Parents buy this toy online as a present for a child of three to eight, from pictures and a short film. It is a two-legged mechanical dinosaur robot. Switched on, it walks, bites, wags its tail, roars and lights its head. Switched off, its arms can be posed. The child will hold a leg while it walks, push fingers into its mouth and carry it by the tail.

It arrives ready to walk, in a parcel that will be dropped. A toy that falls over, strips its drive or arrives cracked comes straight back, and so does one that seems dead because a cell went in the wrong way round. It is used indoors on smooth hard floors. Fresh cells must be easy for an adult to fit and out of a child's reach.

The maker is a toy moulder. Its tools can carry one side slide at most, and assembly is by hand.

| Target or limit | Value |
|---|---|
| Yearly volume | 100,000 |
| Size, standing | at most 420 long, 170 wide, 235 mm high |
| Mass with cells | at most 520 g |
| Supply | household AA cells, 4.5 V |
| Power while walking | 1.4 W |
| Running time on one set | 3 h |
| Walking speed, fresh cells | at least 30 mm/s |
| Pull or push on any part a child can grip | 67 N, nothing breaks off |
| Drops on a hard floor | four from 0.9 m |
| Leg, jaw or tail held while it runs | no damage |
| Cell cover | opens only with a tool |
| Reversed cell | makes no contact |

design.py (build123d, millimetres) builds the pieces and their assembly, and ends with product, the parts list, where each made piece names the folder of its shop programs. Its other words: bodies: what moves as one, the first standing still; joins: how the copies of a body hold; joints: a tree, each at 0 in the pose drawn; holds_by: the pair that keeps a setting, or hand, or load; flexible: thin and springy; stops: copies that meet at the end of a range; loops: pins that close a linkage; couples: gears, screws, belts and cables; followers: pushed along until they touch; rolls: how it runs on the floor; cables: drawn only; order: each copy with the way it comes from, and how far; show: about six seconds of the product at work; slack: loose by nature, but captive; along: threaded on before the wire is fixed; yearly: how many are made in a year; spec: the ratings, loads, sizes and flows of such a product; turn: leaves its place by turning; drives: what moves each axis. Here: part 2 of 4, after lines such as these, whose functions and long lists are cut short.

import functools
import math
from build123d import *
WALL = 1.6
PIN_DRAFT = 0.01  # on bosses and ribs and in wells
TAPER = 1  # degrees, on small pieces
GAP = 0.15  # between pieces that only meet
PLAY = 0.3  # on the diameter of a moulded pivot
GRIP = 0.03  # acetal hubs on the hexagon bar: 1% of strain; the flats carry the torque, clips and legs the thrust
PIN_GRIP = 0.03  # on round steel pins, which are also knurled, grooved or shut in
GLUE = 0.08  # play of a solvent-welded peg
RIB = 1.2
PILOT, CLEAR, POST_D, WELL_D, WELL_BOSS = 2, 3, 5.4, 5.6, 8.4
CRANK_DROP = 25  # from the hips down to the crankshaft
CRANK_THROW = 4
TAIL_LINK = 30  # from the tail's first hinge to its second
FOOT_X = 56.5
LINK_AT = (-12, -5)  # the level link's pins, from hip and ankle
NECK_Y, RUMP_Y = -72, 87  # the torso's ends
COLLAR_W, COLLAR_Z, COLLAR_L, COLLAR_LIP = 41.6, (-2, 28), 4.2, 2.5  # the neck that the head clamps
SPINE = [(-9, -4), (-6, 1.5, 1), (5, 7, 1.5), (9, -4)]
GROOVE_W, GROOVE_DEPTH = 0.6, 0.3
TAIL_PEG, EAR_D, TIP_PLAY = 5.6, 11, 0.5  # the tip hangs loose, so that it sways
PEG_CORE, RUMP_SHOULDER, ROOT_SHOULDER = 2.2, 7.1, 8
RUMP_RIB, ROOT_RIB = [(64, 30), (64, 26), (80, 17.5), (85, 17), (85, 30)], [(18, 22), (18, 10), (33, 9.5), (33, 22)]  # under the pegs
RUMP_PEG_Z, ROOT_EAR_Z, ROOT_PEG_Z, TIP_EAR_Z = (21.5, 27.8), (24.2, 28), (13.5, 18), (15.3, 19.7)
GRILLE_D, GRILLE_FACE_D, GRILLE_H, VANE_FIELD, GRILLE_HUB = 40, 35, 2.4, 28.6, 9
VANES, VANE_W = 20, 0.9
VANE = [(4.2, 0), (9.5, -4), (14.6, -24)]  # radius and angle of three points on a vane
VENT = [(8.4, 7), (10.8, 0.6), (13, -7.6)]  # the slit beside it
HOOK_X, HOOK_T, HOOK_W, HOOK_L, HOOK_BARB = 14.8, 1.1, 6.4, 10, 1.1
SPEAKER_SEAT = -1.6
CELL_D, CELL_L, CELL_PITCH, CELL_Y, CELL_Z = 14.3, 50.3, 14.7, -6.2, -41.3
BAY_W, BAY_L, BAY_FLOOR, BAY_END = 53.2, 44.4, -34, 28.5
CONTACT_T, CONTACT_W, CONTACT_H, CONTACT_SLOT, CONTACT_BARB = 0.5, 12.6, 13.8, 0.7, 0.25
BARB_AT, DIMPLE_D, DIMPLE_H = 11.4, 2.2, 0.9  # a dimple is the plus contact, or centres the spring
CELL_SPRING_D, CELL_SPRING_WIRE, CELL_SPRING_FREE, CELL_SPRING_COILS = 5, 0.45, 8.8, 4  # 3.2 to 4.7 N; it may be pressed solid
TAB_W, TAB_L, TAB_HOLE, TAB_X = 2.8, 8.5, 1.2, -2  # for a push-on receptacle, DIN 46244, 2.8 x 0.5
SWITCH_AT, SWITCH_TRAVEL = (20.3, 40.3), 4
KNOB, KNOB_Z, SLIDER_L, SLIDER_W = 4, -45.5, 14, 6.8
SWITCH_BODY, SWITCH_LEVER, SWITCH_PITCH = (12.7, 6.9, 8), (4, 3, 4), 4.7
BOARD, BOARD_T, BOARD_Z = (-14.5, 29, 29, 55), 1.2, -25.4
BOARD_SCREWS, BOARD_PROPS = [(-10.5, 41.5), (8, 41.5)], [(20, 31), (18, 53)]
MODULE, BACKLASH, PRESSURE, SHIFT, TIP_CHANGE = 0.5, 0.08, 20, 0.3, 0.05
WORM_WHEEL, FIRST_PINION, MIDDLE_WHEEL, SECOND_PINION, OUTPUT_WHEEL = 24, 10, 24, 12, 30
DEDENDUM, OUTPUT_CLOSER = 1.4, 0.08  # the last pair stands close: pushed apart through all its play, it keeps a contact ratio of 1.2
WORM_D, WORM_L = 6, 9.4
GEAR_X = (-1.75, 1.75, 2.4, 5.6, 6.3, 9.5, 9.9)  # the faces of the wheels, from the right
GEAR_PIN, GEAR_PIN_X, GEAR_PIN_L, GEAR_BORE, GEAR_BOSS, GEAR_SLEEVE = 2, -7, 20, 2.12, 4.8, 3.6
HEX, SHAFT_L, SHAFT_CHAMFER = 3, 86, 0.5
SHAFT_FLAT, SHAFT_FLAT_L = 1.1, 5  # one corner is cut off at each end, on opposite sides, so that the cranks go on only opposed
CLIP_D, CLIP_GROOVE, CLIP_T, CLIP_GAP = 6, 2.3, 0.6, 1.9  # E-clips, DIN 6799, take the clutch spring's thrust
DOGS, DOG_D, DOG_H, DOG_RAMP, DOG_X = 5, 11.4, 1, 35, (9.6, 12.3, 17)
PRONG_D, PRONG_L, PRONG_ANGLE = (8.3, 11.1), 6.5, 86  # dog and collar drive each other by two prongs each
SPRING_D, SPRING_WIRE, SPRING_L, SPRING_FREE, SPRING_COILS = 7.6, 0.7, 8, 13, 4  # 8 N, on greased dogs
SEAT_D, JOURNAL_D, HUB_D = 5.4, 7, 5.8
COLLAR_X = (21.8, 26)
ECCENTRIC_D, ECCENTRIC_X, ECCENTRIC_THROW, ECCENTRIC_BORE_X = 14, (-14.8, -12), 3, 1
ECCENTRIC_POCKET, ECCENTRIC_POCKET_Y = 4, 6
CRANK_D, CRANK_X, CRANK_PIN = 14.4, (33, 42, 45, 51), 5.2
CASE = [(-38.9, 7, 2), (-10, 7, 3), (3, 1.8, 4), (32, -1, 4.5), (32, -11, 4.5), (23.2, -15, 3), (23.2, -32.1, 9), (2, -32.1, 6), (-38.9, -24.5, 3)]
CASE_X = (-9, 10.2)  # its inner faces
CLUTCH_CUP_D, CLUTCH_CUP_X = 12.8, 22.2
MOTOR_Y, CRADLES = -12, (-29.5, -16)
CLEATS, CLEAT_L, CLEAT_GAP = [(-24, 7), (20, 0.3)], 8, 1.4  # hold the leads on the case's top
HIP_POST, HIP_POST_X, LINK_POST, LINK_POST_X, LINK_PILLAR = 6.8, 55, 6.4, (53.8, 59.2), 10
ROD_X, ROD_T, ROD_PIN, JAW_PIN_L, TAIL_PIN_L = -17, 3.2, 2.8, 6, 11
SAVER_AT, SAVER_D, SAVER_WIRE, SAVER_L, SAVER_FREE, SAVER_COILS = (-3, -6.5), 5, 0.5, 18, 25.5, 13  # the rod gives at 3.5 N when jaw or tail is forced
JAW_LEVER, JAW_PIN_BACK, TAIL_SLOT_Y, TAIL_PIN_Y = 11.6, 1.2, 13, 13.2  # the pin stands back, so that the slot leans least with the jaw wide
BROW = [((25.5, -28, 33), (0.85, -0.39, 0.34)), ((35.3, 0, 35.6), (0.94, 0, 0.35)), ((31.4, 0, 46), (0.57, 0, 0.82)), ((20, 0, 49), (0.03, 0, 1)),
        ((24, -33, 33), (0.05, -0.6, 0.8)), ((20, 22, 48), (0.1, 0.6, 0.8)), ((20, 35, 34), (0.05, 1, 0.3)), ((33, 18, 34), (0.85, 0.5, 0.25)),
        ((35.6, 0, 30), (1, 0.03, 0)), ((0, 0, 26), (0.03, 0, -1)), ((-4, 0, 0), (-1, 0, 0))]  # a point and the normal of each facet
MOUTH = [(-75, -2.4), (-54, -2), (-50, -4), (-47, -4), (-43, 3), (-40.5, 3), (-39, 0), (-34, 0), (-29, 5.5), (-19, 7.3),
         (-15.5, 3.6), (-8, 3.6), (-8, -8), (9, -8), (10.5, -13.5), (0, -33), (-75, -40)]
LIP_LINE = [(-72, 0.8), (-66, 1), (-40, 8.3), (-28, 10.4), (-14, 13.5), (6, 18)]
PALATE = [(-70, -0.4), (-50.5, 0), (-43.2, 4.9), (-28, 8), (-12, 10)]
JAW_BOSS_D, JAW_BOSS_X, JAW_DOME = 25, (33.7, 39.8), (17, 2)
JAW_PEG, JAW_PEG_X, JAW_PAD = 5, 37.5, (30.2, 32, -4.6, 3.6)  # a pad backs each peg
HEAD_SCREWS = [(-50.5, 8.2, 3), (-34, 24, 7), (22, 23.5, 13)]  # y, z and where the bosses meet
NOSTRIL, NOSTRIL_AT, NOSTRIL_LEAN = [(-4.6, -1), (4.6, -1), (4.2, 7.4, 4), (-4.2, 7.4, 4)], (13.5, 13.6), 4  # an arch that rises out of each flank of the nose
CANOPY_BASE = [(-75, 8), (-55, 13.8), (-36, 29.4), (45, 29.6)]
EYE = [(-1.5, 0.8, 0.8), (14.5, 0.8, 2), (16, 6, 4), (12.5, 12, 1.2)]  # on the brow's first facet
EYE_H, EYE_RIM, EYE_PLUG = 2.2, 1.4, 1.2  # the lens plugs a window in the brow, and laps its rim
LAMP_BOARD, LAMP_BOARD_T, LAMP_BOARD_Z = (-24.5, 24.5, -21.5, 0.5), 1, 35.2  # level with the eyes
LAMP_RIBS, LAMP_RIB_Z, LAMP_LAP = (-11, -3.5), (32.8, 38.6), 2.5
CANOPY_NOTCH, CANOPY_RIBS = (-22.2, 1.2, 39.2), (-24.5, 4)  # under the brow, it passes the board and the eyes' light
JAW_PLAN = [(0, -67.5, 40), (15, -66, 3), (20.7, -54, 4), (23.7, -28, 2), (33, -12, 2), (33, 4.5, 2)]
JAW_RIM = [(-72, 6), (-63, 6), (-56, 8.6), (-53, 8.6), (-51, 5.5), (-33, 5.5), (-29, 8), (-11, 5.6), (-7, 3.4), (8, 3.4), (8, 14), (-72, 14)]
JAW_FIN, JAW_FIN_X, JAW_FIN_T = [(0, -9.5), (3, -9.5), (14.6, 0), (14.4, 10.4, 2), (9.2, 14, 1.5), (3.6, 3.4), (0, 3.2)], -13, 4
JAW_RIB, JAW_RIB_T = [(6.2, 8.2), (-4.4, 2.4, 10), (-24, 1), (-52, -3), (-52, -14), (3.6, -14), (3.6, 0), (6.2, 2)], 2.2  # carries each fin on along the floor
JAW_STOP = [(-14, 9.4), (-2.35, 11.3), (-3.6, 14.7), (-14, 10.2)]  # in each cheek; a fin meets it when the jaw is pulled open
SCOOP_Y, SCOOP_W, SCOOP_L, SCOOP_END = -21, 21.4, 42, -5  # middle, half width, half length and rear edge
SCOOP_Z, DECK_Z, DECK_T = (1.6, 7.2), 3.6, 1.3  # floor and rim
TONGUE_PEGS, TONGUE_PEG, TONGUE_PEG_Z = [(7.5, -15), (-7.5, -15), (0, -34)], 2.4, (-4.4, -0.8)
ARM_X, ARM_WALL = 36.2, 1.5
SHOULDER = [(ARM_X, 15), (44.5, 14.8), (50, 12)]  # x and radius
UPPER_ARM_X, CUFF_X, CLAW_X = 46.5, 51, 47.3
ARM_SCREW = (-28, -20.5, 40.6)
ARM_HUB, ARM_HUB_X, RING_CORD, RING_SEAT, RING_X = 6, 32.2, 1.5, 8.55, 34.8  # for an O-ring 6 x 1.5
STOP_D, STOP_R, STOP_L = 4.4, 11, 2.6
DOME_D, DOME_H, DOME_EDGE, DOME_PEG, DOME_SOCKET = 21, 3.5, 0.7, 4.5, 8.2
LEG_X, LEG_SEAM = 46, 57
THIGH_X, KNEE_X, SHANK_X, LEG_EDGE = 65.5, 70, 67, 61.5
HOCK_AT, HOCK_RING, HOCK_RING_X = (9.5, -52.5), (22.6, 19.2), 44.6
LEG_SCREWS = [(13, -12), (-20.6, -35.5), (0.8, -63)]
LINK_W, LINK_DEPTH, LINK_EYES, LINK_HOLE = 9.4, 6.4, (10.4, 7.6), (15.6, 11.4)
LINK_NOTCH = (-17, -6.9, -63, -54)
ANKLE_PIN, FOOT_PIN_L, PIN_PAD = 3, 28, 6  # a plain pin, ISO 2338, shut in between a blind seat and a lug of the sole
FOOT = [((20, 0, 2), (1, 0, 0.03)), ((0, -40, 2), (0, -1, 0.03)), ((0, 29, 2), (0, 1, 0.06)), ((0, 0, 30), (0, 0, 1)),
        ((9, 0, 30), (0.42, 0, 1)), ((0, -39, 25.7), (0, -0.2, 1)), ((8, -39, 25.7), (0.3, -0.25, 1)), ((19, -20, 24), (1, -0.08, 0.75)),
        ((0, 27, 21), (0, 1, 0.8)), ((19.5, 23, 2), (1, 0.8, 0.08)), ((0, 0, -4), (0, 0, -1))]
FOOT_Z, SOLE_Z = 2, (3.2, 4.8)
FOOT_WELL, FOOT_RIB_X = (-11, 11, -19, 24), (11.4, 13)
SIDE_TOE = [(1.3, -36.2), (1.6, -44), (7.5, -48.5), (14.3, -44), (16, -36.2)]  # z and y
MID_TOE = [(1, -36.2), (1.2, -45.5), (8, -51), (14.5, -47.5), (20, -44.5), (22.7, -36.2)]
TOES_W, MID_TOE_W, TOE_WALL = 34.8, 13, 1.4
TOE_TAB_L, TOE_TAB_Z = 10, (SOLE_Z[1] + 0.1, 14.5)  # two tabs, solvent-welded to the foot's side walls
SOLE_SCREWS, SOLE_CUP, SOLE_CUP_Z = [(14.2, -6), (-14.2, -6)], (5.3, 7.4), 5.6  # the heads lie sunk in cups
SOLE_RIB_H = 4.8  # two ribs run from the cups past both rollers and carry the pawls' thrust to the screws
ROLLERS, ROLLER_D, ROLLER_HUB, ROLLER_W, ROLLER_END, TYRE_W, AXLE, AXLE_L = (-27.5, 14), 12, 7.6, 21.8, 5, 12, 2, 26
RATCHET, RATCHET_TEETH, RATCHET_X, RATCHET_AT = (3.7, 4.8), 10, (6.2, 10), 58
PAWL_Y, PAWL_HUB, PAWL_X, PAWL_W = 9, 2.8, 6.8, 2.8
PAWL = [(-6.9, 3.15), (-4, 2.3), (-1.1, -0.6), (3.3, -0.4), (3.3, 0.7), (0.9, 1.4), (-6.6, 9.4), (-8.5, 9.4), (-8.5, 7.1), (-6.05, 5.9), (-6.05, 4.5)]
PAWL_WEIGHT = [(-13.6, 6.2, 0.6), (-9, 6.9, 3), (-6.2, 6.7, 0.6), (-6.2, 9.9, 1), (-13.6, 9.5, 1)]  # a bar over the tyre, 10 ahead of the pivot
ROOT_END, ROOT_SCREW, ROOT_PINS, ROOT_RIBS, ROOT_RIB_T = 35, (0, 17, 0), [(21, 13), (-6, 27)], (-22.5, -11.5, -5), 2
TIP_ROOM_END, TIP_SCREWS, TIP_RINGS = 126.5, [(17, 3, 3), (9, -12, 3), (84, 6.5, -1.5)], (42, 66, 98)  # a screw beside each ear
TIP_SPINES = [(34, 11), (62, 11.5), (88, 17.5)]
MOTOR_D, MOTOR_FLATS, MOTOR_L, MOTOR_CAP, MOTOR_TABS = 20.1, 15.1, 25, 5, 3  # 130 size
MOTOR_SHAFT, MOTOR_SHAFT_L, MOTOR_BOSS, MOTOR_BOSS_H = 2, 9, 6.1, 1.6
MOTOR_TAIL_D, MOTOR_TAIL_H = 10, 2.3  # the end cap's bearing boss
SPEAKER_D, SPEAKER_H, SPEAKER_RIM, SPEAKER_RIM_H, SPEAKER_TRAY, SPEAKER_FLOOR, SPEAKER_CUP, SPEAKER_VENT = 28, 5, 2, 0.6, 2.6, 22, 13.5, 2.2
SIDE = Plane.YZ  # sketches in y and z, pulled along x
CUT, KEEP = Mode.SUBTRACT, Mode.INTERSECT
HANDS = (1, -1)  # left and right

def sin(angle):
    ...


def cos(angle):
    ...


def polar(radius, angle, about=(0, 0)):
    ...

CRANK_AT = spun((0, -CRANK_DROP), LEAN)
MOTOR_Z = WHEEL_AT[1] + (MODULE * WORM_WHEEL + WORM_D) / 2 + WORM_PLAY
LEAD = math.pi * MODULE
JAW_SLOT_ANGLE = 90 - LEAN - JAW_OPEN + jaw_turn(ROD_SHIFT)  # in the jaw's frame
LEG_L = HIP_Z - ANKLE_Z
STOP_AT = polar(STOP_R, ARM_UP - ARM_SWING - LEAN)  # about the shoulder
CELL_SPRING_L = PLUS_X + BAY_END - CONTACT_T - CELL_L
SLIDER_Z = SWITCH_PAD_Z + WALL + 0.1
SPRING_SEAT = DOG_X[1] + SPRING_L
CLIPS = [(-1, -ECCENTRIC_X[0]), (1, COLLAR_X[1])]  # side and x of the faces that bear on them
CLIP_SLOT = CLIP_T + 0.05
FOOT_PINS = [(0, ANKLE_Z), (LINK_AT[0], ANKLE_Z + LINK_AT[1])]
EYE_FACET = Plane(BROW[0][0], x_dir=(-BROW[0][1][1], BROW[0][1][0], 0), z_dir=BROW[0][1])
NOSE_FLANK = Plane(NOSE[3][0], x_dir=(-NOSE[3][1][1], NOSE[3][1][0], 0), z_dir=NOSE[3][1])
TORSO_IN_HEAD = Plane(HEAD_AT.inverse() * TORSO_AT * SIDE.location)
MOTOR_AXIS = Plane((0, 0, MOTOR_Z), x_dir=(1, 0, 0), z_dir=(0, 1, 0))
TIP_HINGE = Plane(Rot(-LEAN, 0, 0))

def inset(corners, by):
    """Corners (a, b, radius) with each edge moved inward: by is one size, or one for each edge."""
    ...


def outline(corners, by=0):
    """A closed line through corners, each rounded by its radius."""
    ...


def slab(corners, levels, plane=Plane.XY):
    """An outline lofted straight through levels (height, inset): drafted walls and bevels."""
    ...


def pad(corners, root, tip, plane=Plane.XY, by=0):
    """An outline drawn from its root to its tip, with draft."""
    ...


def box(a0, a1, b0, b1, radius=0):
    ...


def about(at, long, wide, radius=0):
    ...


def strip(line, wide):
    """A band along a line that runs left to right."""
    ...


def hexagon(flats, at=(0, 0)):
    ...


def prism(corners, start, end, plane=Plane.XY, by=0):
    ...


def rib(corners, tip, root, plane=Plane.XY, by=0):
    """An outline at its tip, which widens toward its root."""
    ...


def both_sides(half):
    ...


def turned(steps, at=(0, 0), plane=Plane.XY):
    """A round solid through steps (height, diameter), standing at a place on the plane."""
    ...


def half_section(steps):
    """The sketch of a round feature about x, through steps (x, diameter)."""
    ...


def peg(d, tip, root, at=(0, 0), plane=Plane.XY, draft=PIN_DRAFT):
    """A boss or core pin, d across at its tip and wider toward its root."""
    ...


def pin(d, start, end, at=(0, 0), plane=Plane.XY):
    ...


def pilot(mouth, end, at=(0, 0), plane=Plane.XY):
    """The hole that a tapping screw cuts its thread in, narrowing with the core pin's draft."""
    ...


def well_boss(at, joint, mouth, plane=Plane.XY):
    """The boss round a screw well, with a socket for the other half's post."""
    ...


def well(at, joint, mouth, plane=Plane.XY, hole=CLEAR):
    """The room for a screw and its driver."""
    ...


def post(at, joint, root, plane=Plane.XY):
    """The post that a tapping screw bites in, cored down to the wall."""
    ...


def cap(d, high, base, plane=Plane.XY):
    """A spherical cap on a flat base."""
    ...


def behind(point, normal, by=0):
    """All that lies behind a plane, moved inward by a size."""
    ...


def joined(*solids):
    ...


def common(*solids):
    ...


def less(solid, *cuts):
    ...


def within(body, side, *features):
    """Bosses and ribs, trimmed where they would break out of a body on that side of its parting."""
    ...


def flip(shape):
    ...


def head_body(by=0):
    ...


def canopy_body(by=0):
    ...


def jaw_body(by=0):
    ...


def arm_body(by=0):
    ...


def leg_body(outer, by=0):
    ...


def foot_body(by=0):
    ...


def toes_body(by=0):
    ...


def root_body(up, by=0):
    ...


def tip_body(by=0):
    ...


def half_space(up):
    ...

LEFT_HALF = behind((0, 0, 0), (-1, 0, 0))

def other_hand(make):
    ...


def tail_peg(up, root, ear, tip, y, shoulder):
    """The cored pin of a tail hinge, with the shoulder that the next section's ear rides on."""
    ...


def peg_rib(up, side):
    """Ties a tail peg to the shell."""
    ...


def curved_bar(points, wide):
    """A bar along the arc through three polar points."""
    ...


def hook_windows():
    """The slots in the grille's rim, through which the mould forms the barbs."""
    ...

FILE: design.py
def make_grille():
    web, x, cone = 0.65, HOOK_X + HOOK_T, SPEAKER_D / 2 - SPEAKER_RIM
    hook = [(HOOK_X - 0.1, 0.5), (HOOK_X + 0.1, -HOOK_L - 2.6), (x, -HOOK_L - 2.6), (x + HOOK_BARB, -HOOK_L - 0.5), (x + HOOK_BARB, -HOOK_L), (x, -HOOK_L), (x + 0.1, 0.5)]
    with BuildPart() as grille:
        with BuildSketch(Plane.XZ):
            with BuildLine():
                Polyline((0, 0.1 - web), (cone, 0.1 - web), (cone + 0.2, SPEAKER_SEAT), (SPEAKER_D / 2, SPEAKER_SEAT), (SPEAKER_D / 2 + 0.1, 0),
                         (GRILLE_D / 2, 0), (GRILLE_D / 2 - 0.1, 0.7), (GRILLE_FACE_D / 2, GRILLE_H), (VANE_FIELD / 2 + 0.3, GRILLE_H), (VANE_FIELD / 2, web),
                         (GRILLE_HUB / 2, web), (GRILLE_HUB / 2 - 0.2, GRILLE_H),
                         (3.4, GRILLE_H), (3.1, GRILLE_H - 0.6), (2, GRILLE_H - 0.6), (1.4, GRILLE_H), (0, GRILLE_H + 0.2), close=True)
            make_face()
        revolve(axis=Axis.Z)
        with BuildSketch(Plane.XY.offset(web)):  # vanes
            with PolarLocations(0, VANES):
                add(curved_bar(VANE, VANE_W))
        extrude(amount=1.2)
        with BuildSketch(Plane.XY.offset(SPEAKER_SEAT)):  # sound slits
            with PolarLocations(0, VANES):
                add(curved_bar(VENT, 1))
        extrude(amount=web + 0.1 - SPEAKER_SEAT, mode=CUT)
        recess = turned([(SPEAKER_SEAT, SPEAKER_D + 0.1), (-3.5, SPEAKER_D + 0.3)])
        ring = less(turned([(0.3, SPEAKER_D + 2.7), (-3.4, SPEAKER_D + 2.5)]), recess, pin(SPEAKER_D - 1, 1, -4))
        add(common(ring, pad(about((0, 0), 20, 40), 1, -4)))  # two arcs centre the speaker
        left = common(prism(hook, -5, 5, Plane.XZ), pad(about((x, 0), 8, HOOK_W), 1, -HOOK_L - 4))
        add([left, flip(left)])  # snap hooks
        add(hook_windows(), mode=CUT)
    return grille.part


def make_switch_slider():
    with BuildPart() as slider:
        with BuildSketch(Plane.XY.offset(SLIDER_Z)):  # the plate that covers the slot
            RectangleRounded(SLIDER_L, SLIDER_W, 1)
        extrude(amount=RIB, taper=TAPER)
        with BuildSketch(Plane.XY.offset(SLIDER_Z + RIB)):  # the socket for the switch's lever
            RectangleRounded(SWITCH_LEVER[0] + 2.6, SWITCH_LEVER[1] + 2.6, 0.6)
        extrude(amount=BOARD_Z - SWITCH_BODY[2] - 0.3 - SLIDER_Z - RIB, taper=TAPER)
        add(rib(about((0, 0), SWITCH_LEVER[0] + 0.15, SWITCH_LEVER[1] + 0.15), SLIDER_Z + RIB, BOARD_Z), mode=CUT)
        with BuildSketch(Plane.XY.offset(SLIDER_Z)):
            RectangleRounded(KNOB, KNOB, 0.6)
        extrude(amount=SLIDER_Z - KNOB_Z, dir=(0, 0, -1), taper=TAPER)
    return slider.part


def contact_blank(poles, tab):
    """A plate with a barb on each edge, which bites the wall of its slot."""
    half = (CONTACT_W + max(poles) - min(poles)) / 2
    left, right = TAB_X - TAB_W / 2, TAB_X + TAB_W / 2
    blade = [(left, 0, 0.3), (left, -TAB_L, 0.8), (right, -TAB_L, 0.8), (right, 0, 0.3)] if tab else []
    return blade + both_sides([(half, 0, 0.5), (half, BARB_AT - 2), (half + CONTACT_BARB, BARB_AT), (half - 0.3, BARB_AT + 0.1), (half - 0.3, CONTACT_H, 0.5)])


def contact(poles, tab):
    dimple = lambda foot: [(foot, DIMPLE_D + 2 * DIMPLE_H), (foot + DIMPLE_H, DIMPLE_D)]
    with BuildPart() as plate:
        with BuildSketch():
            add(Face(outline(contact_blank(poles, tab))))
            if tab:
                with Locations((TAB_X, TAB_W - TAB_L)):
                    Circle(TAB_HOLE / 2, mode=CUT)
        extrude(amount=CONTACT_T)
        for foot, mode in ((CONTACT_T, Mode.ADD), (0, CUT)):
            add([turned(dimple(foot), (x, BAY_FLOOR - CELL_Z)) for x in poles], mode=mode)
    return plate.part


def make_bridge_contact():
    return contact((-CELL_PITCH / 2, CELL_PITCH / 2), False)


def make_end_contact():
    return contact((0,), True)


def make_main_board():
    with BuildPart() as board:
        with BuildSketch():
            add(Face(outline(box(*BOARD, 1))))
            with Locations(BOARD_SCREWS):
                Circle(CLEAR / 2, mode=CUT)
            with Locations([(SWITCH_AT[0] + k * SWITCH_PITCH, SWITCH_AT[1]) for k in (-1, 0, 1)]):
                Circle(0.8, mode=CUT)
        extrude(amount=BOARD_T)
    return board.part


def lamp_board_outline():
    x, y0, y1 = LAMP_BOARD[1:]
    half = [(x, y0)]
    for y in LAMP_RIBS:
        half += [(x, y - 0.85), (x - LAMP_LAP, y - 0.85, 0.5), (x - LAMP_LAP, y + 0.85, 0.5), (x, y + 0.85)]
    return both_sides(half + [(x, y1)])


def make_lamp_board():
    with BuildPart() as board:
        with BuildSketch():
            add(Face(outline(lamp_board_outline())))
        extrude(amount=LAMP_BOARD_T)
    return board.part


# Head
def mouth_cut():
    return pad(MOUTH, 45, -5, SIDE, -0.4)


def jaw_room():
    return peg(JAW_BOSS_D + 0.2, JAW_BOSS_X[0], -5, plane=SIDE)


def jaw_boss(by=0):
    (inner, outer), (dome_d, dome_h) = JAW_BOSS_X, JAW_DOME
    drum = turned([(inner - by, JAW_BOSS_D - 2 * by), (outer - 1.2 - by / 2, JAW_BOSS_D - 0.3 - 2 * by), (outer - by, JAW_BOSS_D - 2.6 - by)], plane=SIDE)
    return joined(drum, cap(dome_d - by, dome_h, outer - by, SIDE))


def neck_opening():
    return pad(box(NECK_Y - 2.6, NECK_Y + 3, *COLLAR_Z), -1, COLLAR_W / 2 + GAP, TORSO_IN_HEAD, -0.45)


def eye_window(by=0):
    corners = [(*tuple(EYE_FACET.from_local_coords(c[:2]))[1:], 0.8) for c in inset(EYE, EYE_RIM)]
    return prism(corners, 22, 35, SIDE, by)


def lamp_rib(y):
    """A fork for the lamp board's edge, with a lead-in."""
    root, middle, half = LAMP_BOARD[1] - LAMP_LAP + 0.1, LAMP_BOARD_Z + LAMP_BOARD_T / 2, LAMP_BOARD_T / 2 + 0.08
    tip = root - LAMP_LAP
    slot = slab(about((y, middle), 4, 2 * half), [(tip - 0.1, -0.8), (tip + 0.7, 0), (root, 0)], SIDE)
    return less(rib(box(y - RIB / 2, y + RIB / 2, *LAMP_RIB_Z), tip, 40, SIDE), slot)


def head_half(bosses):
    bore, mouth = JAW_PEG + 0.2, JAW_BOSS_X[0] - 0.3
    with BuildPart() as head:
        add(common(head_body(), LEFT_HALF))
        add(head_body(WALL), mode=CUT)
        add(less(prism(strip(LIP_LINE, GROOVE_W), -1, 45, SIDE), head_body(GROOVE_DEPTH)), mode=CUT)  # the line of the lip
        add(within(head_body(WALL / 2), LEFT_HALF, *bosses, rib(strip(PALATE, WALL), 0, 40, SIDE), rib(JAW_STOP, -JAW_FIN_X - JAW_FIN_T, 40, SIDE),
                   rib(box(-60.4, -59, 0, 11.9), 0, 40, SIDE),  # carries the canopy's nose
                   *(rib(box(y - RIB / 2, y + RIB / 2, 23, CANOPY_BASE[2][1] - 0.1), 21, 40, SIDE) for y in CANOPY_RIBS)))
        add([mouth_cut(), jaw_room(), neck_opening()], mode=CUT)
        add(less(canopy_body(-GAP), canopy_underside(0.05)), mode=CUT)  # the canopy's seat
        add(within(head_body(WALL / 2), LEFT_HALF, *(lamp_rib(y) for y in LAMP_RIBS)))
        add(jaw_boss())
        add(jaw_boss(WALL), mode=CUT)
        add(less(peg(JAW_PEG + 3.4, mouth, JAW_BOSS_X[1] + 0.8, plane=SIDE),
                 turned([(mouth, bore + 0.9), (mouth + 0.4, bore + 0.12), (JAW_BOSS_X[1] + 1, bore)], plane=SIDE)))  # jaw bearing
        add(eye_window(), mode=CUT)
    return head.part


def make_head_left():
    return head_half([post((y, z), joint, 40, SIDE) for y, z, joint in HEAD_SCREWS])


def make_head_right():
    half = head_half([well_boss((y, z), -joint, 40, SIDE) for y, z, joint in HEAD_SCREWS])
    with BuildPart() as head:
        add(half)
        add([well((y, z), -joint, 45, SIDE) for y, z, joint in HEAD_SCREWS], mode=CUT)
        mirror(about=Plane.YZ, mode=Mode.REPLACE)
    return head.part


def canopy_underside(by=0):
    return prism([(y, z - by) for y, z in CANOPY_BASE] + [(CANOPY_BASE[-1][0], -30), (CANOPY_BASE[0][0], -30)], -60, 60, SIDE)


def canopy_notch():
    front, rear, top = CANOPY_NOTCH
    return prism([(front - 0.8, 25), (rear + 0.8, 25), (rear, top, 1), (front, top, 1)], -40, 40, SIDE)


def make_canopy():
    arch = prism(NOSTRIL, -0.8, 0, Plane(NOSE_FLANK.location * Pos(*NOSTRIL_AT) * Rot(NOSTRIL_LEAN, 0, 0)))
    with BuildPart() as canopy:
        add([canopy_body(), arch, flip(arch)])
        add([canopy_body(WALL), canopy_underside(), canopy_notch()], mode=CUT)
    return canopy.part


@functools.cache
def make_eye_left():
    with BuildPart() as eye:
        add(slab(EYE, [(0, 0), (EYE_H * 0.55, 0.8), (EYE_H * 0.85, 1.5), (EYE_H, 2.3)], EYE_FACET))
        add(less(common(eye_window(GLUE / 2), behind(*BROW[0], -0.3)), behind(*BROW[0], EYE_PLUG)))
    return eye.part


def make_eye_right():
    return other_hand(make_eye_left)


def jaw_slot(start=JAW_FIN_X - 3):
    wide = ROD_PIN + 0.2
    return prism(about((JAW_LEVER + 0.4, 0), wide + 1.8, wide, ROD_PIN / 2), start, JAW_FIN_X + JAW_FIN_T / 2, SIDE).rotate(Axis.X, JAW_SLOT_ANGLE)


def make_jaw():
    fin = common(prism(JAW_FIN, -20, -8, SIDE), slab(about((JAW_FIN_X, 5), JAW_FIN_T, 30), [(-11, 0.15), (0, 0), (13, 0.15)]))
    webs = [common(prism(JAW_RIB, -20, -8, SIDE), rib(about((JAW_FIN_X, -20), JAW_RIB_T, 80), 9, -15)), rib(box(*JAW_PAD), JAW_PEG / 2 + 0.5, -15)]
    sockets = [less(peg(TONGUE_PEG + 2.6, TONGUE_PEG_Z[1], -12, at), peg(TONGUE_PEG + 0.15, TONGUE_PEG_Z[1], -12, at, draft=-PIN_DRAFT)) for at in TONGUE_PEGS]
    with BuildPart() as jaw:
        add(less(jaw_body(), prism(JAW_RIM, -40, 40, SIDE)))
        add([less(fin, jaw_slot()), flip(fin)])  # the push rod works the right fin; both are stops
        add(jaw_body(WALL), mode=CUT)
        add(within(jaw_body(WALL / 2), half_space(-1), *sockets, *webs, *(flip(web) for web in webs)))
        for hand in HANDS:  # pivot pegs
            revolve(half_section([(hand * (JAW_PLAN[-1][0] - 1), JAW_PEG), (hand * (JAW_PEG_X - 0.5), JAW_PEG), (hand * JAW_PEG_X, JAW_PEG - 1)]), Axis.X)
    return jaw.part


def scoop(by=0):
    """All that lies under the tongue's oval bowl and its rolled rim, moved inward by a size."""
    floor, rim = SCOOP_Z
    bead = 2.1
    crest, radius = (SCOOP_W - bead - 0.3, rim - bead), bead - by
    on = lambda angle: (polar(radius, angle, crest)[0], 0, polar(radius, angle, crest)[1])
    bowl = Edge.make_bezier((0, 0, floor - by), (crest[0] - 6 + by / 2, 0, floor - by), on(140))
    lip = Edge.make_three_point_arc(on(140), on(80), on(12))
    foot = (SCOOP_W + 0.3 - by, 0, DECK_Z - 3)
    skirt = Wire.make_polygon([on(12), foot, (foot[0], 0, -15), (0, 0, -15), (0, 0, floor - by)], close=False)
    body = Solid.revolve(Face(Wire([bowl, lip, *skirt.edges()])), 360, Axis.Z).rotate(Axis.Z, 90)
    return Pos(0, SCOOP_Y) * body.transform_geometry(Matrix([[1, 0, 0, 0], [0, SCOOP_L / SCOOP_W, 0, 0], [0, 0, 1, 0]]))


def scoop_plan(by):
    along = Plane((0, SCOOP_Y, -20), x_dir=(0, 1, 0), z_dir=(0, 0, 1))
    return Solid.extrude(Face(Wire([Edge.make_ellipse((SCOOP_W - by) * SCOOP_L / SCOOP_W, SCOOP_W - by, along)])), (0, 0, 40))


def make_tongue():
    under, (tip, shoulder) = DECK_Z - DECK_T, TONGUE_PEG_Z
    stud = [(tip, TONGUE_PEG - 0.6), (tip + 0.4, TONGUE_PEG - 0.07), (shoulder, TONGUE_PEG), (shoulder, TONGUE_PEG + 1), (DECK_Z + 2, TONGUE_PEG + 1.2)]
    with BuildPart() as tongue:
        add(less(prism(both_sides(JAW_PLAN), under, DECK_Z, by=WALL + 0.25), scoop_plan(0.5)))  # the deck that closes the jaw
        add(less(scoop(), scoop(1.1), less(behind((0, 0, under), (0, 0, 1)), scoop_plan(3))))
        add([common(turned(stud, at), scoop(0.55)) for at in TONGUE_PEGS])
        split(bisect_by=Plane.XZ.offset(-SCOOP_END))
    return tongue.part


# Arms
def dome_socket(face=SHOULDER[-1][0], at=(0, 0), by=0):
    return peg(WELL_D + 2 * by, face - DOME_SOCKET - by, face + 5, at, SIDE)


@functools.cache
def make_arm_left():
    top, cover = SHOULDER[-1][0], ARM_X + ARM_WALL
    with BuildPart() as arm:
        add(arm_body())
        add(arm_body(ARM_WALL), mode=CUT)
        revolve(half_section([(ARM_HUB_X, ARM_HUB - 0.6), (ARM_HUB_X + 0.3, ARM_HUB - 0.05), (cover, ARM_HUB + 0.06), (cover, WELL_BOSS), (top - 1, WELL_BOSS + 0.3)]), Axis.X)
        add(post(ARM_SCREW[:2], ARM_SCREW[2], CUFF_X - 1, SIDE))
        add([dome_socket(), pilot(ARM_HUB_X, ARM_HUB_X + 8, plane=SIDE)], mode=CUT)
    return arm.part


@functools.cache
def make_arm_cover_left():
    with BuildPart() as cover:
        add(common(arm_body(ARM_WALL + GAP), prism(box(-60, 30, -50, 30), ARM_X, ARM_X + ARM_WALL, SIDE)))
        add(well_boss(ARM_SCREW[:2], ARM_SCREW[2], ARM_X + 0.5, SIDE))
        add(pin(STOP_D, ARM_X, ARM_X - STOP_L, STOP_AT, SIDE))  # stop peg
        add([well(ARM_SCREW[:2], ARM_SCREW[2], ARM_X - 3, SIDE), pin(ARM_HUB + 0.25, ARM_X - 1, ARM_X + 3, plane=SIDE)], mode=CUT)
    return cover.part


def make_arm_right():
    return other_hand(make_arm_left)


def make_arm_cover_right():
    return other_hand(make_arm_cover_left)


def make_dome():
    mouth = WELL_D + 2 * PIN_DRAFT * DOME_SOCKET - GLUE
    with BuildPart() as dome:
        with BuildSketch(Plane.XZ):
            with BuildLine():
                Line((DOME_D / 2, 0), (DOME_D / 2 - 0.05, DOME_EDGE))
                TangentArc((0, DOME_H), (DOME_D / 2 - 0.05, DOME_EDGE), tangent=(1, 0))
                Polyline((0, DOME_H), (0, DOME_H - 1.3), (1.5, DOME_H - 1.35), (1.65, -DOME_PEG), (mouth / 2 - 0.4, -DOME_PEG),
                         (mouth / 2 - PIN_DRAFT * (DOME_PEG - 0.4), 0.4 - DOME_PEG), (mouth / 2, 0), (mouth / 2 + 0.05, DOME_H - 1.5))
                RadiusArc((mouth / 2 + 0.05, DOME_H - 1.5), (DOME_D / 2 - 1.6, 0), DOME_D)
                Line((DOME_D / 2 - 1.6, 0), (DOME_D / 2, 0))
            make_face()
        revolve(axis=Axis.Z)
    return dome.part


# Legs and feet
def link_notch(outer):
    hand = 1 if outer else -1
    return pad(box(*LINK_NOTCH, 1), LEG_SEAM - hand, FOOT_X + hand * (LINK_W / 2 + 0.4), SIDE)


def ankle_tube(face):
    return peg(ANKLE_PIN + 3.4, LEG_SEAM, face, (0, -LEG_L), SIDE)


def ankle_bore(face):
    way, bore = math.copysign(1, LEG_SEAM - face), ANKLE_PIN + 0.15
    return turned([(face, bore + 0.8), (face + way * 0.4, bore), (LEG_SEAM, bore + 0.2)], (0, -LEG_L), SIDE)


def leg_bearings():
    """The hip's bore and the crank's slot, which narrow as the post and the crank pin do."""
    wide = CRANK_PIN + 0.15
    return [peg(HIP_POST + 0.05, HIP_POST_X - 0.2, LEG_X - 1, plane=SIDE),
            rib(about((0, -CRANK_DROP), wide, wide + 2 * CRANK_THROW + 0.8, CRANK_PIN / 2), CRANK_X[3] - 0.2, LEG_X - 1, SIDE)]


@functools.cache
def make_leg_inner_left():
    floor = LEG_X + WALL / 2
    with BuildPart() as leg:
        add(leg_body(False))
        add([leg_body(False, WALL), link_notch(False)], mode=CUT)
        add([peg(HIP_POST + 3.2, HIP_POST_X - 0.2, floor, plane=SIDE), ankle_tube(floor), *(post(at, LEG_SEAM, floor, SIDE) for at in LEG_SCREWS)])
        add(rib(about((0, -CRANK_DROP), CRANK_PIN + 3.4, 2 * CRANK_THROW + CRANK_PIN + 4.2, 4.2), CRANK_X[3] - 0.2, floor, SIDE))  # rim of the crank's slot
        add(turned([(floor, HOCK_RING[0]), (HOCK_RING_X, HOCK_RING[0] - 0.4)], HOCK_AT, SIDE))
        add(turned([(LEG_X, HOCK_RING[1] - 0.4), (HOCK_RING_X, HOCK_RING[1])], HOCK_AT, SIDE), mode=CUT)
        window = rib(about((0, 0), *LINK_HOLE, LINK_HOLE[1] / 2 - 0.2), LEG_X, LEG_SEAM, SIDE).rotate(Axis.X, 90 + math.degrees(math.atan2(*LINK_AT[::-1])))
        add([*leg_bearings(), ankle_bore(LEG_X), Pos(0, *LINK_AT) * window], mode=CUT)  # the link's pillar swings in the window
    return leg.part


@functools.cache
def make_leg_outer_left():
    with BuildPart() as leg:
        add(leg_body(True))
        add([leg_body(True, WALL), link_notch(True)], mode=CUT)
        add(within(leg_body(True, WALL / 2), behind((LEG_SEAM, 0, 0), (-1, 0, 0)), ankle_tube(SHANK_X), peg(WELL_BOSS, SHANK_X - DOME_PEG - 0.5, KNEE_X, HOCK_AT, SIDE),
                   *(well_boss(at, LEG_SEAM, KNEE_X, SIDE) for at in LEG_SCREWS)))
        add([*(well(at, LEG_SEAM, KNEE_X + 2, SIDE) for at in LEG_SCREWS), ankle_bore(SHANK_X), dome_socket(SHANK_X, HOCK_AT)], mode=CUT)
    return leg.part


def make_leg_inner_right():
    return other_hand(make_leg_inner_left)


def make_leg_outer_right():
    return other_hand(make_leg_outer_left)


def make_level_link():
    half, eye = LINK_W / 2, (LINK_POST_X[1] - LINK_POST_X[0]) / 2 - 0.2
    with BuildPart() as link:
        add(slab(box(-LINK_DEPTH / 2, LINK_DEPTH / 2, 1 - LEG_L, -6), [(-half, 0.1), (0, 0), (half, 0.1)], SIDE))
        add([rib(box(1.4 - LINK_DEPTH / 2, LINK_DEPTH / 2 - 1.4, 4.5 - LEG_L, -7.5, 1), hand * 0.9, hand * (half + 1), SIDE) for hand in HANDS], mode=CUT)  # cored
        add(slab(box(-LINK_DEPTH / 2 + 0.3, LINK_DEPTH / 2 - 0.3, -6.5, -3), [(-1.6, 0.05), (0, 0), (1.6, 0.05)], SIDE))
        revolve(half_section([(-eye, LINK_EYES[0] - 0.1), (0, LINK_EYES[0]), (eye, LINK_EYES[0] - 0.1)]), Axis.X)
        add(turned([(-half, LINK_EYES[1] - 0.2), (0, LINK_EYES[1]), (half, LINK_EYES[1] - 0.2)], (0, -LEG_L), SIDE))
        add([turned([(-half, d + 0.9), (0.4 - half, d + 0.1), (0, d), (half - 0.4, d + 0.1), (half, d + 0.9)], at, SIDE)
             for d, at in ((LINK_POST + 0.2, (0, 0)), (ANKLE_PIN + 0.15, (0, -LEG_L)))], mode=CUT)
    return link.part


def toe_notch():
    side, middle = TOES_W / 2 + GAP, MID_TOE_W / 2 + GAP
    half = [(side + 0.3, -3), (side, SIDE_TOE[-1][0] - 0.2), (middle + 0.15, SIDE_TOE[-1][0] - 0.2), (middle, MID_TOE[-1][0] - 0.4)]
    return prism(both_sides(half), 37, 42, Plane.XZ)


def foot_pin_holes():
    """From the left: through the wall and the near rib, to a blind seat in the far one."""
    inner, end = FOOT_RIB_X[0] - 0.6, FOOT_PIN_L / 2
    steps = [(-end, ANKLE_PIN - PIN_GRIP), (-inner, ANKLE_PIN - PIN_GRIP), (inner, ANKLE_PIN + 0.05), (end + 2, ANKLE_PIN + 0.15), (2 * end, ANKLE_PIN + 0.8)]
    return [turned(steps, at, SIDE) for at in FOOT_PINS]

def make_foot():
    (inner, outer), cup = FOOT_RIB_X, SOLE_CUP_Z + WALL
    with BuildPart() as foot:
        add(common(foot_body(), behind((0, 0, FOOT_Z), (0, 0, -1))))
        add([foot_body(WALL), toe_notch(), pad(box(*FOOT_WELL, 2), 22, 32)], mode=CUT)  # open at the toes and for the shank
        add(within(foot_body(WALL / 2), half_space(1), *(rib(box(hand * inner, hand * outer, SIDE_TOE[0][1] + 0.3, 32), SOLE_Z[1], 32) for hand in HANDS),
                   *(rib(box(hand * (inner + 0.4), x, y - PIN_PAD / 2, y + PIN_PAD / 2), z - PIN_PAD / 2, 32)
                     for y, z in FOOT_PINS for hand, x in ((1, FOOT_PIN_L / 2), (-1, -FOOT_PIN_L / 2 - RIB))),  # seats of the pins
                   *(peg(POST_D, cup, 32, at) for at in SOLE_SCREWS),
                   *(rib(about((x + math.copysign(POST_D / 2 + 1, x), y), 3, 3), cup + 0.2, 32) for x, y in SOLE_SCREWS)))  # tie the posts to the wall
        add([hole for at in SOLE_SCREWS for hole in (pilot(cup, 24.5, at), peg(SOLE_CUP[1] + 2 * GAP, cup, SOLE_Z[0], at))], mode=CUT)
        with BuildSketch(SIDE):  # notches for the axles and the pawls
            with Locations([(y + step, ROLLER_D / 2 - 2) for y in ROLLERS for step in (0, PAWL_Y)]):
                SlotCenterToCenter(4, AXLE + 0.2, 90)
        extrude(amount=outer + 0.5, both=True, mode=CUT)
        add(foot_pin_holes(), mode=CUT)
    return foot.part


def make_toes():
    back, side, ((wall, _, _), (_, _, lean)) = SIDE_TOE[0][1], TOES_W / 2, FOOT[0]
    tab = [(side - TOE_WALL, z) for z in reversed(TOE_TAB_Z)] + [(wall - WALL - GLUE / 2 - lean * (z - FOOT_Z), z) for z in TOE_TAB_Z]
    with BuildPart() as toes:
        add(toes_body())
        add(prism(box(1 - side, side - 1, SIDE_TOE[-1][0] - 1, SIDE_TOE[-1][0] + 4), -back, 1.2 - back, Plane.XZ))  # flange behind the foot's front wall
        add(toes_body(TOE_WALL), mode=CUT)
        add([slab([(hand * x, z) for x, z in tab], [(-back, 0), (-back - TOE_TAB_L, TOE_TAB_L * PIN_DRAFT)], Plane.XZ) for hand in HANDS])  # tabs that lean with the foot's walls
    return toes.part


def make_sole():
    lug = FOOT_PIN_L / 2 + 0.4
    with BuildPart() as sole:
        add(common(foot_body(WALL + GAP), prism(box(-30, 30, SIDE_TOE[0][1] + 0.2, 40), *SOLE_Z)))
        add([peg(SOLE_CUP[1], SOLE_CUP_Z + WALL, SOLE_Z[1], at) for at in SOLE_SCREWS])
        with BuildSketch(Plane.XY.offset(SOLE_Z[1])):  # the ribs are also the end stops of the axles and the pawls
            with Locations([(hand * (AXLE_L / 2 + 0.4 + RIB / 2), (sum(ROLLERS) + PAWL_Y) / 2) for hand in HANDS]):
                Rectangle(RIB, ROLLERS[1] - ROLLERS[0] + PAWL_Y + 2 * AXLE)
        extrude(amount=SOLE_RIB_H, taper=TAPER)
        add([peg(POST_D + 2 * GAP, SOLE_CUP_Z + WALL, SOLE_Z[1] + SOLE_RIB_H, at) for at in SOLE_SCREWS], mode=CUT)  # room for the foot's posts
        add([turned([(SOLE_Z[0], SOLE_CUP[0] + 0.1), (SOLE_CUP_Z, SOLE_CUP[0]), (SOLE_CUP_Z, CLEAR), (SOLE_CUP_Z + WALL, CLEAR)], at) for at in SOLE_SCREWS], mode=CUT)
        with BuildSketch(Plane.XY.offset(SOLE_Z[0])):  # windows for the rollers
            with Locations([(0, y) for y in ROLLERS]):
                RectangleRounded(ROLLER_W + 0.8, ROLLER_D + 0.8, 0.6)
        extrude(amount=2, mode=CUT)
        with BuildSketch(Plane.XY.offset(SOLE_Z[1])):  # the pawls lie in shallow beds, closed toward the floor
            with Locations([(0, y + PAWL_Y) for y in ROLLERS]):
                Rectangle(ROLLER_W + 0.8, PAWL_HUB)
        extrude(amount=-0.6, mode=CUT)
        add([slab(box(lug, lug + 2.8, y - WALL / 2, y + WALL / 2), [(SOLE_Z[1], -0.15), (z + 0.5, 0), (z + 1.5, [0.1, 0.1, 0.1, 1])]) for y, z in FOOT_PINS])  # lugs shut the pins in
    return sole.part


def make_roller():
    (root, tip), (start, end), seat = RATCHET, RATCHET_X, -TYRE_W / 2
    with BuildPart() as roller:
        revolve(half_section([(-ROLLER_W / 2, ROLLER_END), (seat - 0.5, ROLLER_END + 0.2), (seat - 0.5, ROLLER_HUB - 0.7), (seat, ROLLER_HUB - 0.2),
                              (start, ROLLER_HUB), (start, ROLLER_END), (ROLLER_W / 2, ROLLER_END - 0.1)]), Axis.X)
        with BuildSketch(SIDE.offset(start)):  # ratchet
            Polygon([polar(radius, RATCHET_AT + 360 / RATCHET_TEETH * k + land) for k in range(RATCHET_TEETH) for radius, land in ((root, 0), (tip, 0), (tip, 5))], align=None)
        extrude(amount=end - start)
        with Locations(SIDE.offset(ROLLER_W / 2)):
            Hole((AXLE - PIN_GRIP) / 2)  # pressed on an ISO 2338 pin
    return roller.part


def make_tyre():
    with BuildPart() as tyre:
        with BuildSketch(SIDE):
            Circle(ROLLER_D / 2)
        extrude(amount=TYRE_W / 2, both=True)
        fillet(tyre.edges().filter_by(GeomType.CIRCLE), 0.8)
        revolve(half_section([(-TYRE_W / 2, ROLLER_HUB - 0.7), (TYRE_W / 2, ROLLER_HUB - 0.5)]), Axis.X, mode=CUT)  # stretched over the hub
    return tyre.part


def make_pawl():
    end, shoulder = AXLE_L / 2, ROLLER_W / 2
    with BuildPart() as pawl:
        revolve(half_section([(-end, AXLE), (-shoulder, AXLE), (-shoulder, PAWL_HUB - 0.4), (PAWL_X, PAWL_HUB), (shoulder, PAWL_HUB - 0.1), (shoulder, AXLE), (end, AXLE)]), Axis.X)
        with BuildSketch(SIDE.offset(PAWL_X)):  # the blade
            Polygon(PAWL, align=None)
        extrude(amount=PAWL_W, dir=(1, 0, 0))
        add(slab(PAWL_WEIGHT, [(-PAWL_X - PAWL_W, 0.2), (PAWL_X, 0), (PAWL_X + PAWL_W, 0)], SIDE))  # the weight shuts it with ten times its pivots' friction
    return pawl.part


# Tail
def root_ends(up):
    return [behind((0, 0, 0), (0, 1, -up * 0.06)), behind((0, ROOT_END, 0), (0, -1, -up * 0.06))]


def root_half(up, features):
    side, (inner, outer) = half_space(up), ROOT_EAR_Z
    with BuildPart() as root:
        add(common(root_body(up), side))
        add([root_body(up, WALL), *root_ends(up)], mode=CUT)
        add(within(root_body(up, WALL / 2), side, *features, peg_rib(up, ROOT_RIB)))
        add(turned([(up * inner, EAR_D), (up * (outer - 0.6), EAR_D - 0.3), (up * outer, EAR_D - 1.4)]))  # the ear on the rump's peg
        add(peg(TAIL_PEG + PLAY + 0.05, up * (inner - 1), up * 35), mode=CUT)
        add(tail_peg(up, ROOT_PEG_Z[0], TIP_EAR_Z[0], ROOT_PEG_Z[1], TAIL_LINK, ROOT_SHOULDER))
    return root.part


def make_tail_root_lower():
    x0, x1, top = ROOT_RIBS
    cheeks = [rib(about(((x0 + x1) / 2, TAIL_SLOT_Y + hand * (ROD_PIN + 0.4 + ROOT_RIB_T) / 2), x1 - x0, ROOT_RIB_T), top, -28) for hand in HANDS]  # the push rod's pin works between them
    sockets = [less(peg(POST_D, 0, -28, at), peg(PILOT + 0.6, 0, -28, at, draft=-PIN_DRAFT)) for at in ROOT_PINS]
    return root_half(-1, [post(ROOT_SCREW[:2], ROOT_SCREW[2], -28), *cheeks, *sockets])


def make_tail_root_upper():
    dowels = [turned([(-3, PILOT), (-2.5, PILOT + 0.35), (0, PILOT + 0.45), (0, 3.4), (28, 4)], at) for at in ROOT_PINS]
    half = root_half(1, [well_boss(ROOT_SCREW[:2], ROOT_SCREW[2], 28), *dowels])
    with BuildPart() as root:
        add(half)
        add(well(ROOT_SCREW[:2], ROOT_SCREW[2], 30), mode=CUT)
    return root.part


def tip_mouth():
    return behind((0, 0, 0), TIP_HINGE.y_dir - Vector(0.06, 0, 0))


def tip_bore():
    """Blind at both ends: the roof ties each half ear together."""
    end = ROOT_PEG_Z[1] + 0.4
    return pin(TAIL_PEG + TIP_PLAY, -end, end, plane=TIP_HINGE)


def tip_half(bosses):
    (inner, outer), across = TIP_EAR_Z, Plane(TIP_HINGE.location * SIDE.location)
    with BuildPart() as tip:
        add(tip_body())
        add(less(joined(*(prism(about((y, 0), 1, 80), -1, 30, SIDE) for y in TIP_RINGS)), tip_body(GROOVE_DEPTH)), mode=CUT)  # segment lines
        add([pad([(y + c[0], root + c[1] + c[0] * (y - 40) / 100, *c[2:]) for c in SPINE], -0.5, 1.1, SIDE) for y, root in TIP_SPINES])
        add(tip_body(WALL), mode=CUT)
        add(common(joined(*(rib(box(-2, EAR_D / 2, up * (inner + 0.25), up * outer), -1, 22, across) for up in HANDS)), tip_body(WALL / 2)))  # webs tie the ears to the wall
        add(tip_mouth(), mode=CUT)
        ear = [(inner, EAR_D - 2.4), (inner + 1, EAR_D), (outer - 0.8, EAR_D), (outer, EAR_D - 2), (outer + 0.3, 2)]
        add([turned([(up * high, d) for high, d in ear], plane=TIP_HINGE) for up in HANDS])
        add(tip_bore(), mode=CUT)
        add(LEFT_HALF, mode=KEEP)
        add(within(tip_body(WALL / 2), LEFT_HALF, *bosses))
    return tip.part


def make_tail_tip_left():
    return tip_half([post((y, z), joint, 30, SIDE) for y, z, joint in TIP_SCREWS])


def make_tail_tip_right():
    half = tip_half([well_boss((y, z), -joint, 30, SIDE) for y, z, joint in TIP_SCREWS])
    with BuildPart() as tip:
        add(half)
        add([well((y, z), -joint, 30, SIDE) for y, z, joint in TIP_SCREWS], mode=CUT)
        mirror(about=Plane.YZ, mode=Mode.REPLACE)
    return tip.part


# Drive
def gear(teeth, shift, x, longer=0):
    """The sketch of an involute spur gear at x, with a tooth on +y and longer added to its tip radius."""
    pitch = MODULE * teeth / 2
    base, tip, root = pitch * cos(PRESSURE), pitch + MODULE * (1 + shift) + longer, pitch - MODULE * (DEDENDUM - shift)
    involute = lambda radius: math.degrees(math.sqrt((radius / base) ** 2 - 1) - math.acos(base / radius))
    thick = MODULE * (math.pi / 2 + 2 * shift * sin(PRESSURE) / cos(PRESSURE)) - BACKLASH / 2
    foot = max(base, root + 0.05)
    flank = [(radius, math.degrees(thick / 2 / pitch) + involute(pitch) - involute(radius)) for radius in (foot, (foot + tip) / 2, tip)]
    edges = []
    for k in range(teeth):
        angle, step = 360 / teeth * k, 360 / teeth
        rise, fall = ([polar(radius, angle + hand * half) for radius, half in flank] for hand in (-1, 1))
        floor = [fall[0], polar(root, angle + flank[0][1] + 0.5), polar(root, angle + step - flank[0][1] - 0.5), polar(foot, angle + step - flank[0][1])]
        edges += [Edge.make_three_point_arc(*rise), Edge.make_line(rise[2], fall[2]), Edge.make_three_point_arc(*fall[::-1])]
        edges += [Edge.make_line(a, b) for a, b in zip(floor, floor[1:])]
    return SIDE.offset(x) * Face(Wire(edges))


def make_worm():
    root, tip, slope = WORM_D / 2 - 1.25 * MODULE, WORM_D / 2 + MODULE, sin(PRESSURE) / cos(PRESSURE)
    half = lambda radius: LEAD / 4 + (radius - WORM_D / 2) * slope  # the wheel's teeth give the backlash
    section = Face(Wire.make_polygon([(root, 0, -half(root)), (tip + 0.1, 0, -half(tip + 0.1)), (tip + 0.1, 0, half(tip + 0.1)), (root, 0, half(root))]))
    groove = Solid.sweep(section, Wire([Edge.make_helix(LEAD, LEAD, WORM_D / 2)]), is_frenet=True)
    with BuildPart() as worm:
        add(turned([(0, 2 * root - 0.2), (0.8, 2 * tip), (WORM_L - 0.8, 2 * tip), (WORM_L, 2 * root - 0.2)]).rotate(Axis.Z, 40))
        for k in range(-1, 7):
            add(Pos(0, 0, k * LEAD) * groove, mode=CUT)
        add(pin(MOTOR_SHAFT - PIN_GRIP, -1, WORM_L + 1), mode=CUT)  # pressed on the motor's knurled 2 mm shaft
    return worm.part


def make_worm_wheel():
    with BuildPart() as wheel:
        extrude(gear(WORM_WHEEL, 0, GEAR_X[0]), GEAR_X[1] - GEAR_X[0], (1, 0, 0))
        extrude(gear(FIRST_PINION, SHIFT, GEAR_X[1], -TIP_CHANGE), GEAR_X[4] - GEAR_X[1], (1, 0, 0))
        with Locations(SIDE.offset(GEAR_X[4])):
            Hole(GEAR_BORE / 2)
    return wheel.part


def make_middle_gear():
    with BuildPart() as wheel:
        revolve(half_section([(GEAR_X[0] - 0.25, GEAR_SLEEVE), (GEAR_X[2], GEAR_SLEEVE + 0.1)]), Axis.X)
        extrude(gear(MIDDLE_WHEEL, -SHIFT, GEAR_X[2]), GEAR_X[3] - GEAR_X[2], (1, 0, 0))
        extrude(gear(SECOND_PINION, SHIFT, GEAR_X[3], -TIP_CHANGE), GEAR_X[6] - GEAR_X[3], (1, 0, 0))
        with Locations(SIDE.offset(GEAR_X[6])):
            Hole(GEAR_BORE / 2)
    return wheel.part


def dog_teeth(inner, outer):
    """Ramped ridges, which ride out of the dog when a leg is forced."""
    face, crest = GEAR_X[5], 0.35
    foot = crest + DOG_H * cos(DOG_RAMP) / sin(DOG_RAMP)
    ridge = prism([(face, -foot), (face + DOG_H, -crest), (face + DOG_H, crest), (face, foot)], inner, outer)
    return [ridge.rotate(Axis.X, 360 / DOGS * k) for k in range(DOGS)]


def make_output_gear():
    with BuildPart() as wheel:
        extrude(gear(OUTPUT_WHEEL, -SHIFT, GEAR_X[4], TIP_CHANGE), GEAR_X[5] - GEAR_X[4], (1, 0, 0))
        add(dog_teeth(SEAT_D / 2 + 0.6, DOG_D / 2 - 0.2))
        with Locations(SIDE.offset(GEAR_X[5])):
            Hole((SEAT_D + 0.14) / 2)  # free on the eccentric's sleeve
    return wheel.part


def hex_bore(x, fit):
    """The sketch of a bore for the crankshaft's hexagon bar."""
    return SIDE.offset(x) * Face(outline(hexagon(HEX + fit)))


def prongs(x, turn):
    """The sketch of two opposite ring sectors at x. They carry the torque far from the axis, so that the dog slides easily."""
    with BuildSketch(SIDE.offset(x)) as sectors:
        Circle(PRONG_D[1] / 2)
        Circle(PRONG_D[0] / 2, mode=CUT)
        with PolarLocations(0, 2, turn + 90):
            Polygon((0, 0), polar(DOG_D, PRONG_ANGLE / 2 - 90), polar(DOG_D, 90 - PRONG_ANGLE / 2), align=None, mode=CUT)
    return sectors.sketch


def make_clutch_dog():
    face, back, end = DOG_X
    with BuildPart() as dog:
        revolve(half_section([(face, DOG_D), (back, DOG_D - 0.1), (back, HUB_D), (end, HUB_D - 0.2)]), Axis.X)
        add(dog_teeth(SEAT_D / 2 + 0.4, DOG_D), mode=CUT)
        extrude(prongs(back, 0), PRONG_L, taper=TAPER / 2)
        with Locations(SIDE.offset(end)):
            Hole(HEX / 2 / cos(30) + 0.1)  # slides on the hexagon's corners
    return dog.part


def coil(d, wire, long):
    with BuildPart() as spring:
        with BuildSketch():
            Circle(d / 2)
            Circle(d / 2 - wire, mode=CUT)
        extrude(amount=long)
    return spring.part


def make_clutch_spring():
    return coil(SPRING_D, SPRING_WIRE, SPRING_L)


def make_cell_spring():
    return coil(CELL_SPRING_D, CELL_SPRING_WIRE, CELL_SPRING_L)


def make_saver_spring():
    return coil(SAVER_D, SAVER_WIRE, SAVER_L)


def make_spring_collar():
    seat, (back, end) = SPRING_SEAT, COLLAR_X
    with BuildPart() as ring:
        revolve(half_section([(seat - 1.3, HUB_D - 0.2), (seat, HUB_D), (seat, DOG_D), (back, DOG_D - 0.1),
                              (back, JOURNAL_D), (end - 0.4, JOURNAL_D - 0.1), (end, JOURNAL_D - 0.9)]), Axis.X)
        extrude(prongs(seat, 90), -PRONG_L, taper=TAPER / 2)
        extrude(hex_bore(0, -GRIP), end, (1, 0, 0), mode=CUT)
        revolve(half_section([(seat - 1.3, HEX + 0.9), (seat - 0.8, HEX - 0.1)]), Axis.X, mode=CUT)  # lead-in
    return ring.part


def eccentric_cores(by=0):
    """The relief round the shaft and the pocket that thins the disc."""
    outer = ECCENTRIC_X[0] - by
    return [peg(HEX + 0.6, ECCENTRIC_BORE_X, outer, plane=SIDE), peg(ECCENTRIC_POCKET + by, sum(ECCENTRIC_X) / 2 + by / 2, outer, (ECCENTRIC_POCKET_Y, 0), SIDE)]


def make_eccentric():
    (outer, inner), wall, step = ECCENTRIC_X, CASE_X[0] - WALL - 0.3, GEAR_X[4] - 0.05
    with BuildPart() as eccentric:
        with BuildSketch(SIDE.offset(outer)):
            with Locations((ECCENTRIC_THROW, 0)):
                Circle(ECCENTRIC_D / 2)
        extrude(amount=inner - outer, taper=TAPER)
        revolve(half_section([(inner, JOURNAL_D + 0.8), (wall, JOURNAL_D + 0.68), (wall, JOURNAL_D - 0.05), (step, JOURNAL_D - 0.4),
                              (step, SEAT_D), (GEAR_X[5], SEAT_D - 0.08)]), Axis.X)  # thrust face, journal and the output gear's seat
        add([prism(hexagon(HEX - GRIP), ECCENTRIC_BORE_X, GEAR_X[5] + 1, SIDE), *eccentric_cores()], mode=CUT)
        revolve(half_section([(ECCENTRIC_BORE_X, HEX + 0.6), (ECCENTRIC_BORE_X + 0.6, HEX - 0.1)]), Axis.X, mode=CUT)  # lead-in
    return eccentric.part


def make_crankshaft():
    end, full = SHAFT_L / 2, HEX + 2 * SHAFT_CHAMFER
    right, left = ([(hand * x, d) for x, d in ((face, full), (face, CLIP_GROOVE), (face + CLIP_SLOT, CLIP_GROOVE), (face + CLIP_SLOT, full),
                                               (end - 2 * SHAFT_CHAMFER, full), (end, HEX - 2 * SHAFT_CHAMFER))] for hand, face in CLIPS)
    with BuildPart() as shaft:
        with BuildSketch(SIDE):
            RegularPolygon(HEX / 2, 6, major_radius=False)
        extrude(amount=end, both=True)
        revolve(half_section(right[::-1] + left), Axis.X, mode=KEEP)  # the clips' grooves and the lead-ins, turned
        with Locations([(hand * end, hand * (SHAFT_FLAT + HEX / 2)) for hand in HANDS]):
            Box(2 * SHAFT_FLAT_L, HEX, full, mode=CUT)  # the flats that time the cranks
    return shaft.part


def make_crank():
    hub, back, face, end = CRANK_X
    with BuildPart() as crank:
        revolve(half_section([(hub, JOURNAL_D - 1), (hub + 0.4, JOURNAL_D - 0.2), (back, JOURNAL_D), (back, CRANK_D), (face, CRANK_D - 0.1)]), Axis.X)
        add(turned([(face, CRANK_PIN), (end - 0.3, CRANK_PIN - 0.1), (end, CRANK_PIN - 0.6)], (CRANK_THROW, 0), SIDE))
        key = prism(box(SHAFT_FLAT + 0.1, HEX, -HEX, HEX), SHAFT_L / 2 - SHAFT_FLAT_L + 0.5, face, SIDE)  # lies on the shaft's flat
        add(less(prism(hexagon(HEX - GRIP), hub, SHAFT_L / 2, SIDE), key), mode=CUT)
        revolve(half_section([(hub, HEX + 1.2), (hub + 0.6, HEX - 0.1)]), Axis.X, mode=CUT)  # lead-in
        with Locations(SIDE.offset(end)):
            with Locations((CRANK_THROW, 0)):
                Hole(PILOT / 2, end - face + 1)
    return crank.part


def motor_can(by=0):
    """The room of a 130 motor's can, with its flats."""
    start = MOTOR_Y - MOTOR_L
    return common(pin(MOTOR_D + 2 * by, start, MOTOR_Y, plane=MOTOR_AXIS), prism(about((0, 0), MOTOR_FLATS + 2 * by, 30), start, MOTOR_Y, MOTOR_AXIS))


def motor_notch(hand):
    """Lets the motor's rear bearing and terminals out of the case."""
    return pad(about((CASE[0][0], MOTOR_Z), 6, 17), -hand, hand * (MOTOR_TAIL_D / 2 + 0.3), SIDE)


def case_body(hand, by=0):
    face = CASE_X[hand > 0] + hand * (WALL - by)
    cup = [peg(CLUTCH_CUP_D + 2 * (WALL - by), CLUTCH_CUP_X + WALL - by, 5, CRANK_AT, SIDE)] * (hand > 0)
    return joined(pad(CASE, -hand * by, face, SIDE, by), *cup) if cup else pad(CASE, -hand * by, face, SIDE, by)


def cleat(hand, y, top):
    """A hook that the leads are tucked under."""
    hook = [(0, -1), (1.4, -1), (1.4, CLEAT_GAP - 0.1), (CLEAT_L, CLEAT_GAP), (CLEAT_L, CLEAT_GAP + RIB), (0, CLEAT_GAP + RIB + 0.1)]
    return common(prism([(hand * x, top + z) for x, z in hook], -y - 3, 3 - y, Plane.XZ), pad(about((y, top), 3, 10), 0, hand * (CLEAT_L + 1), SIDE))
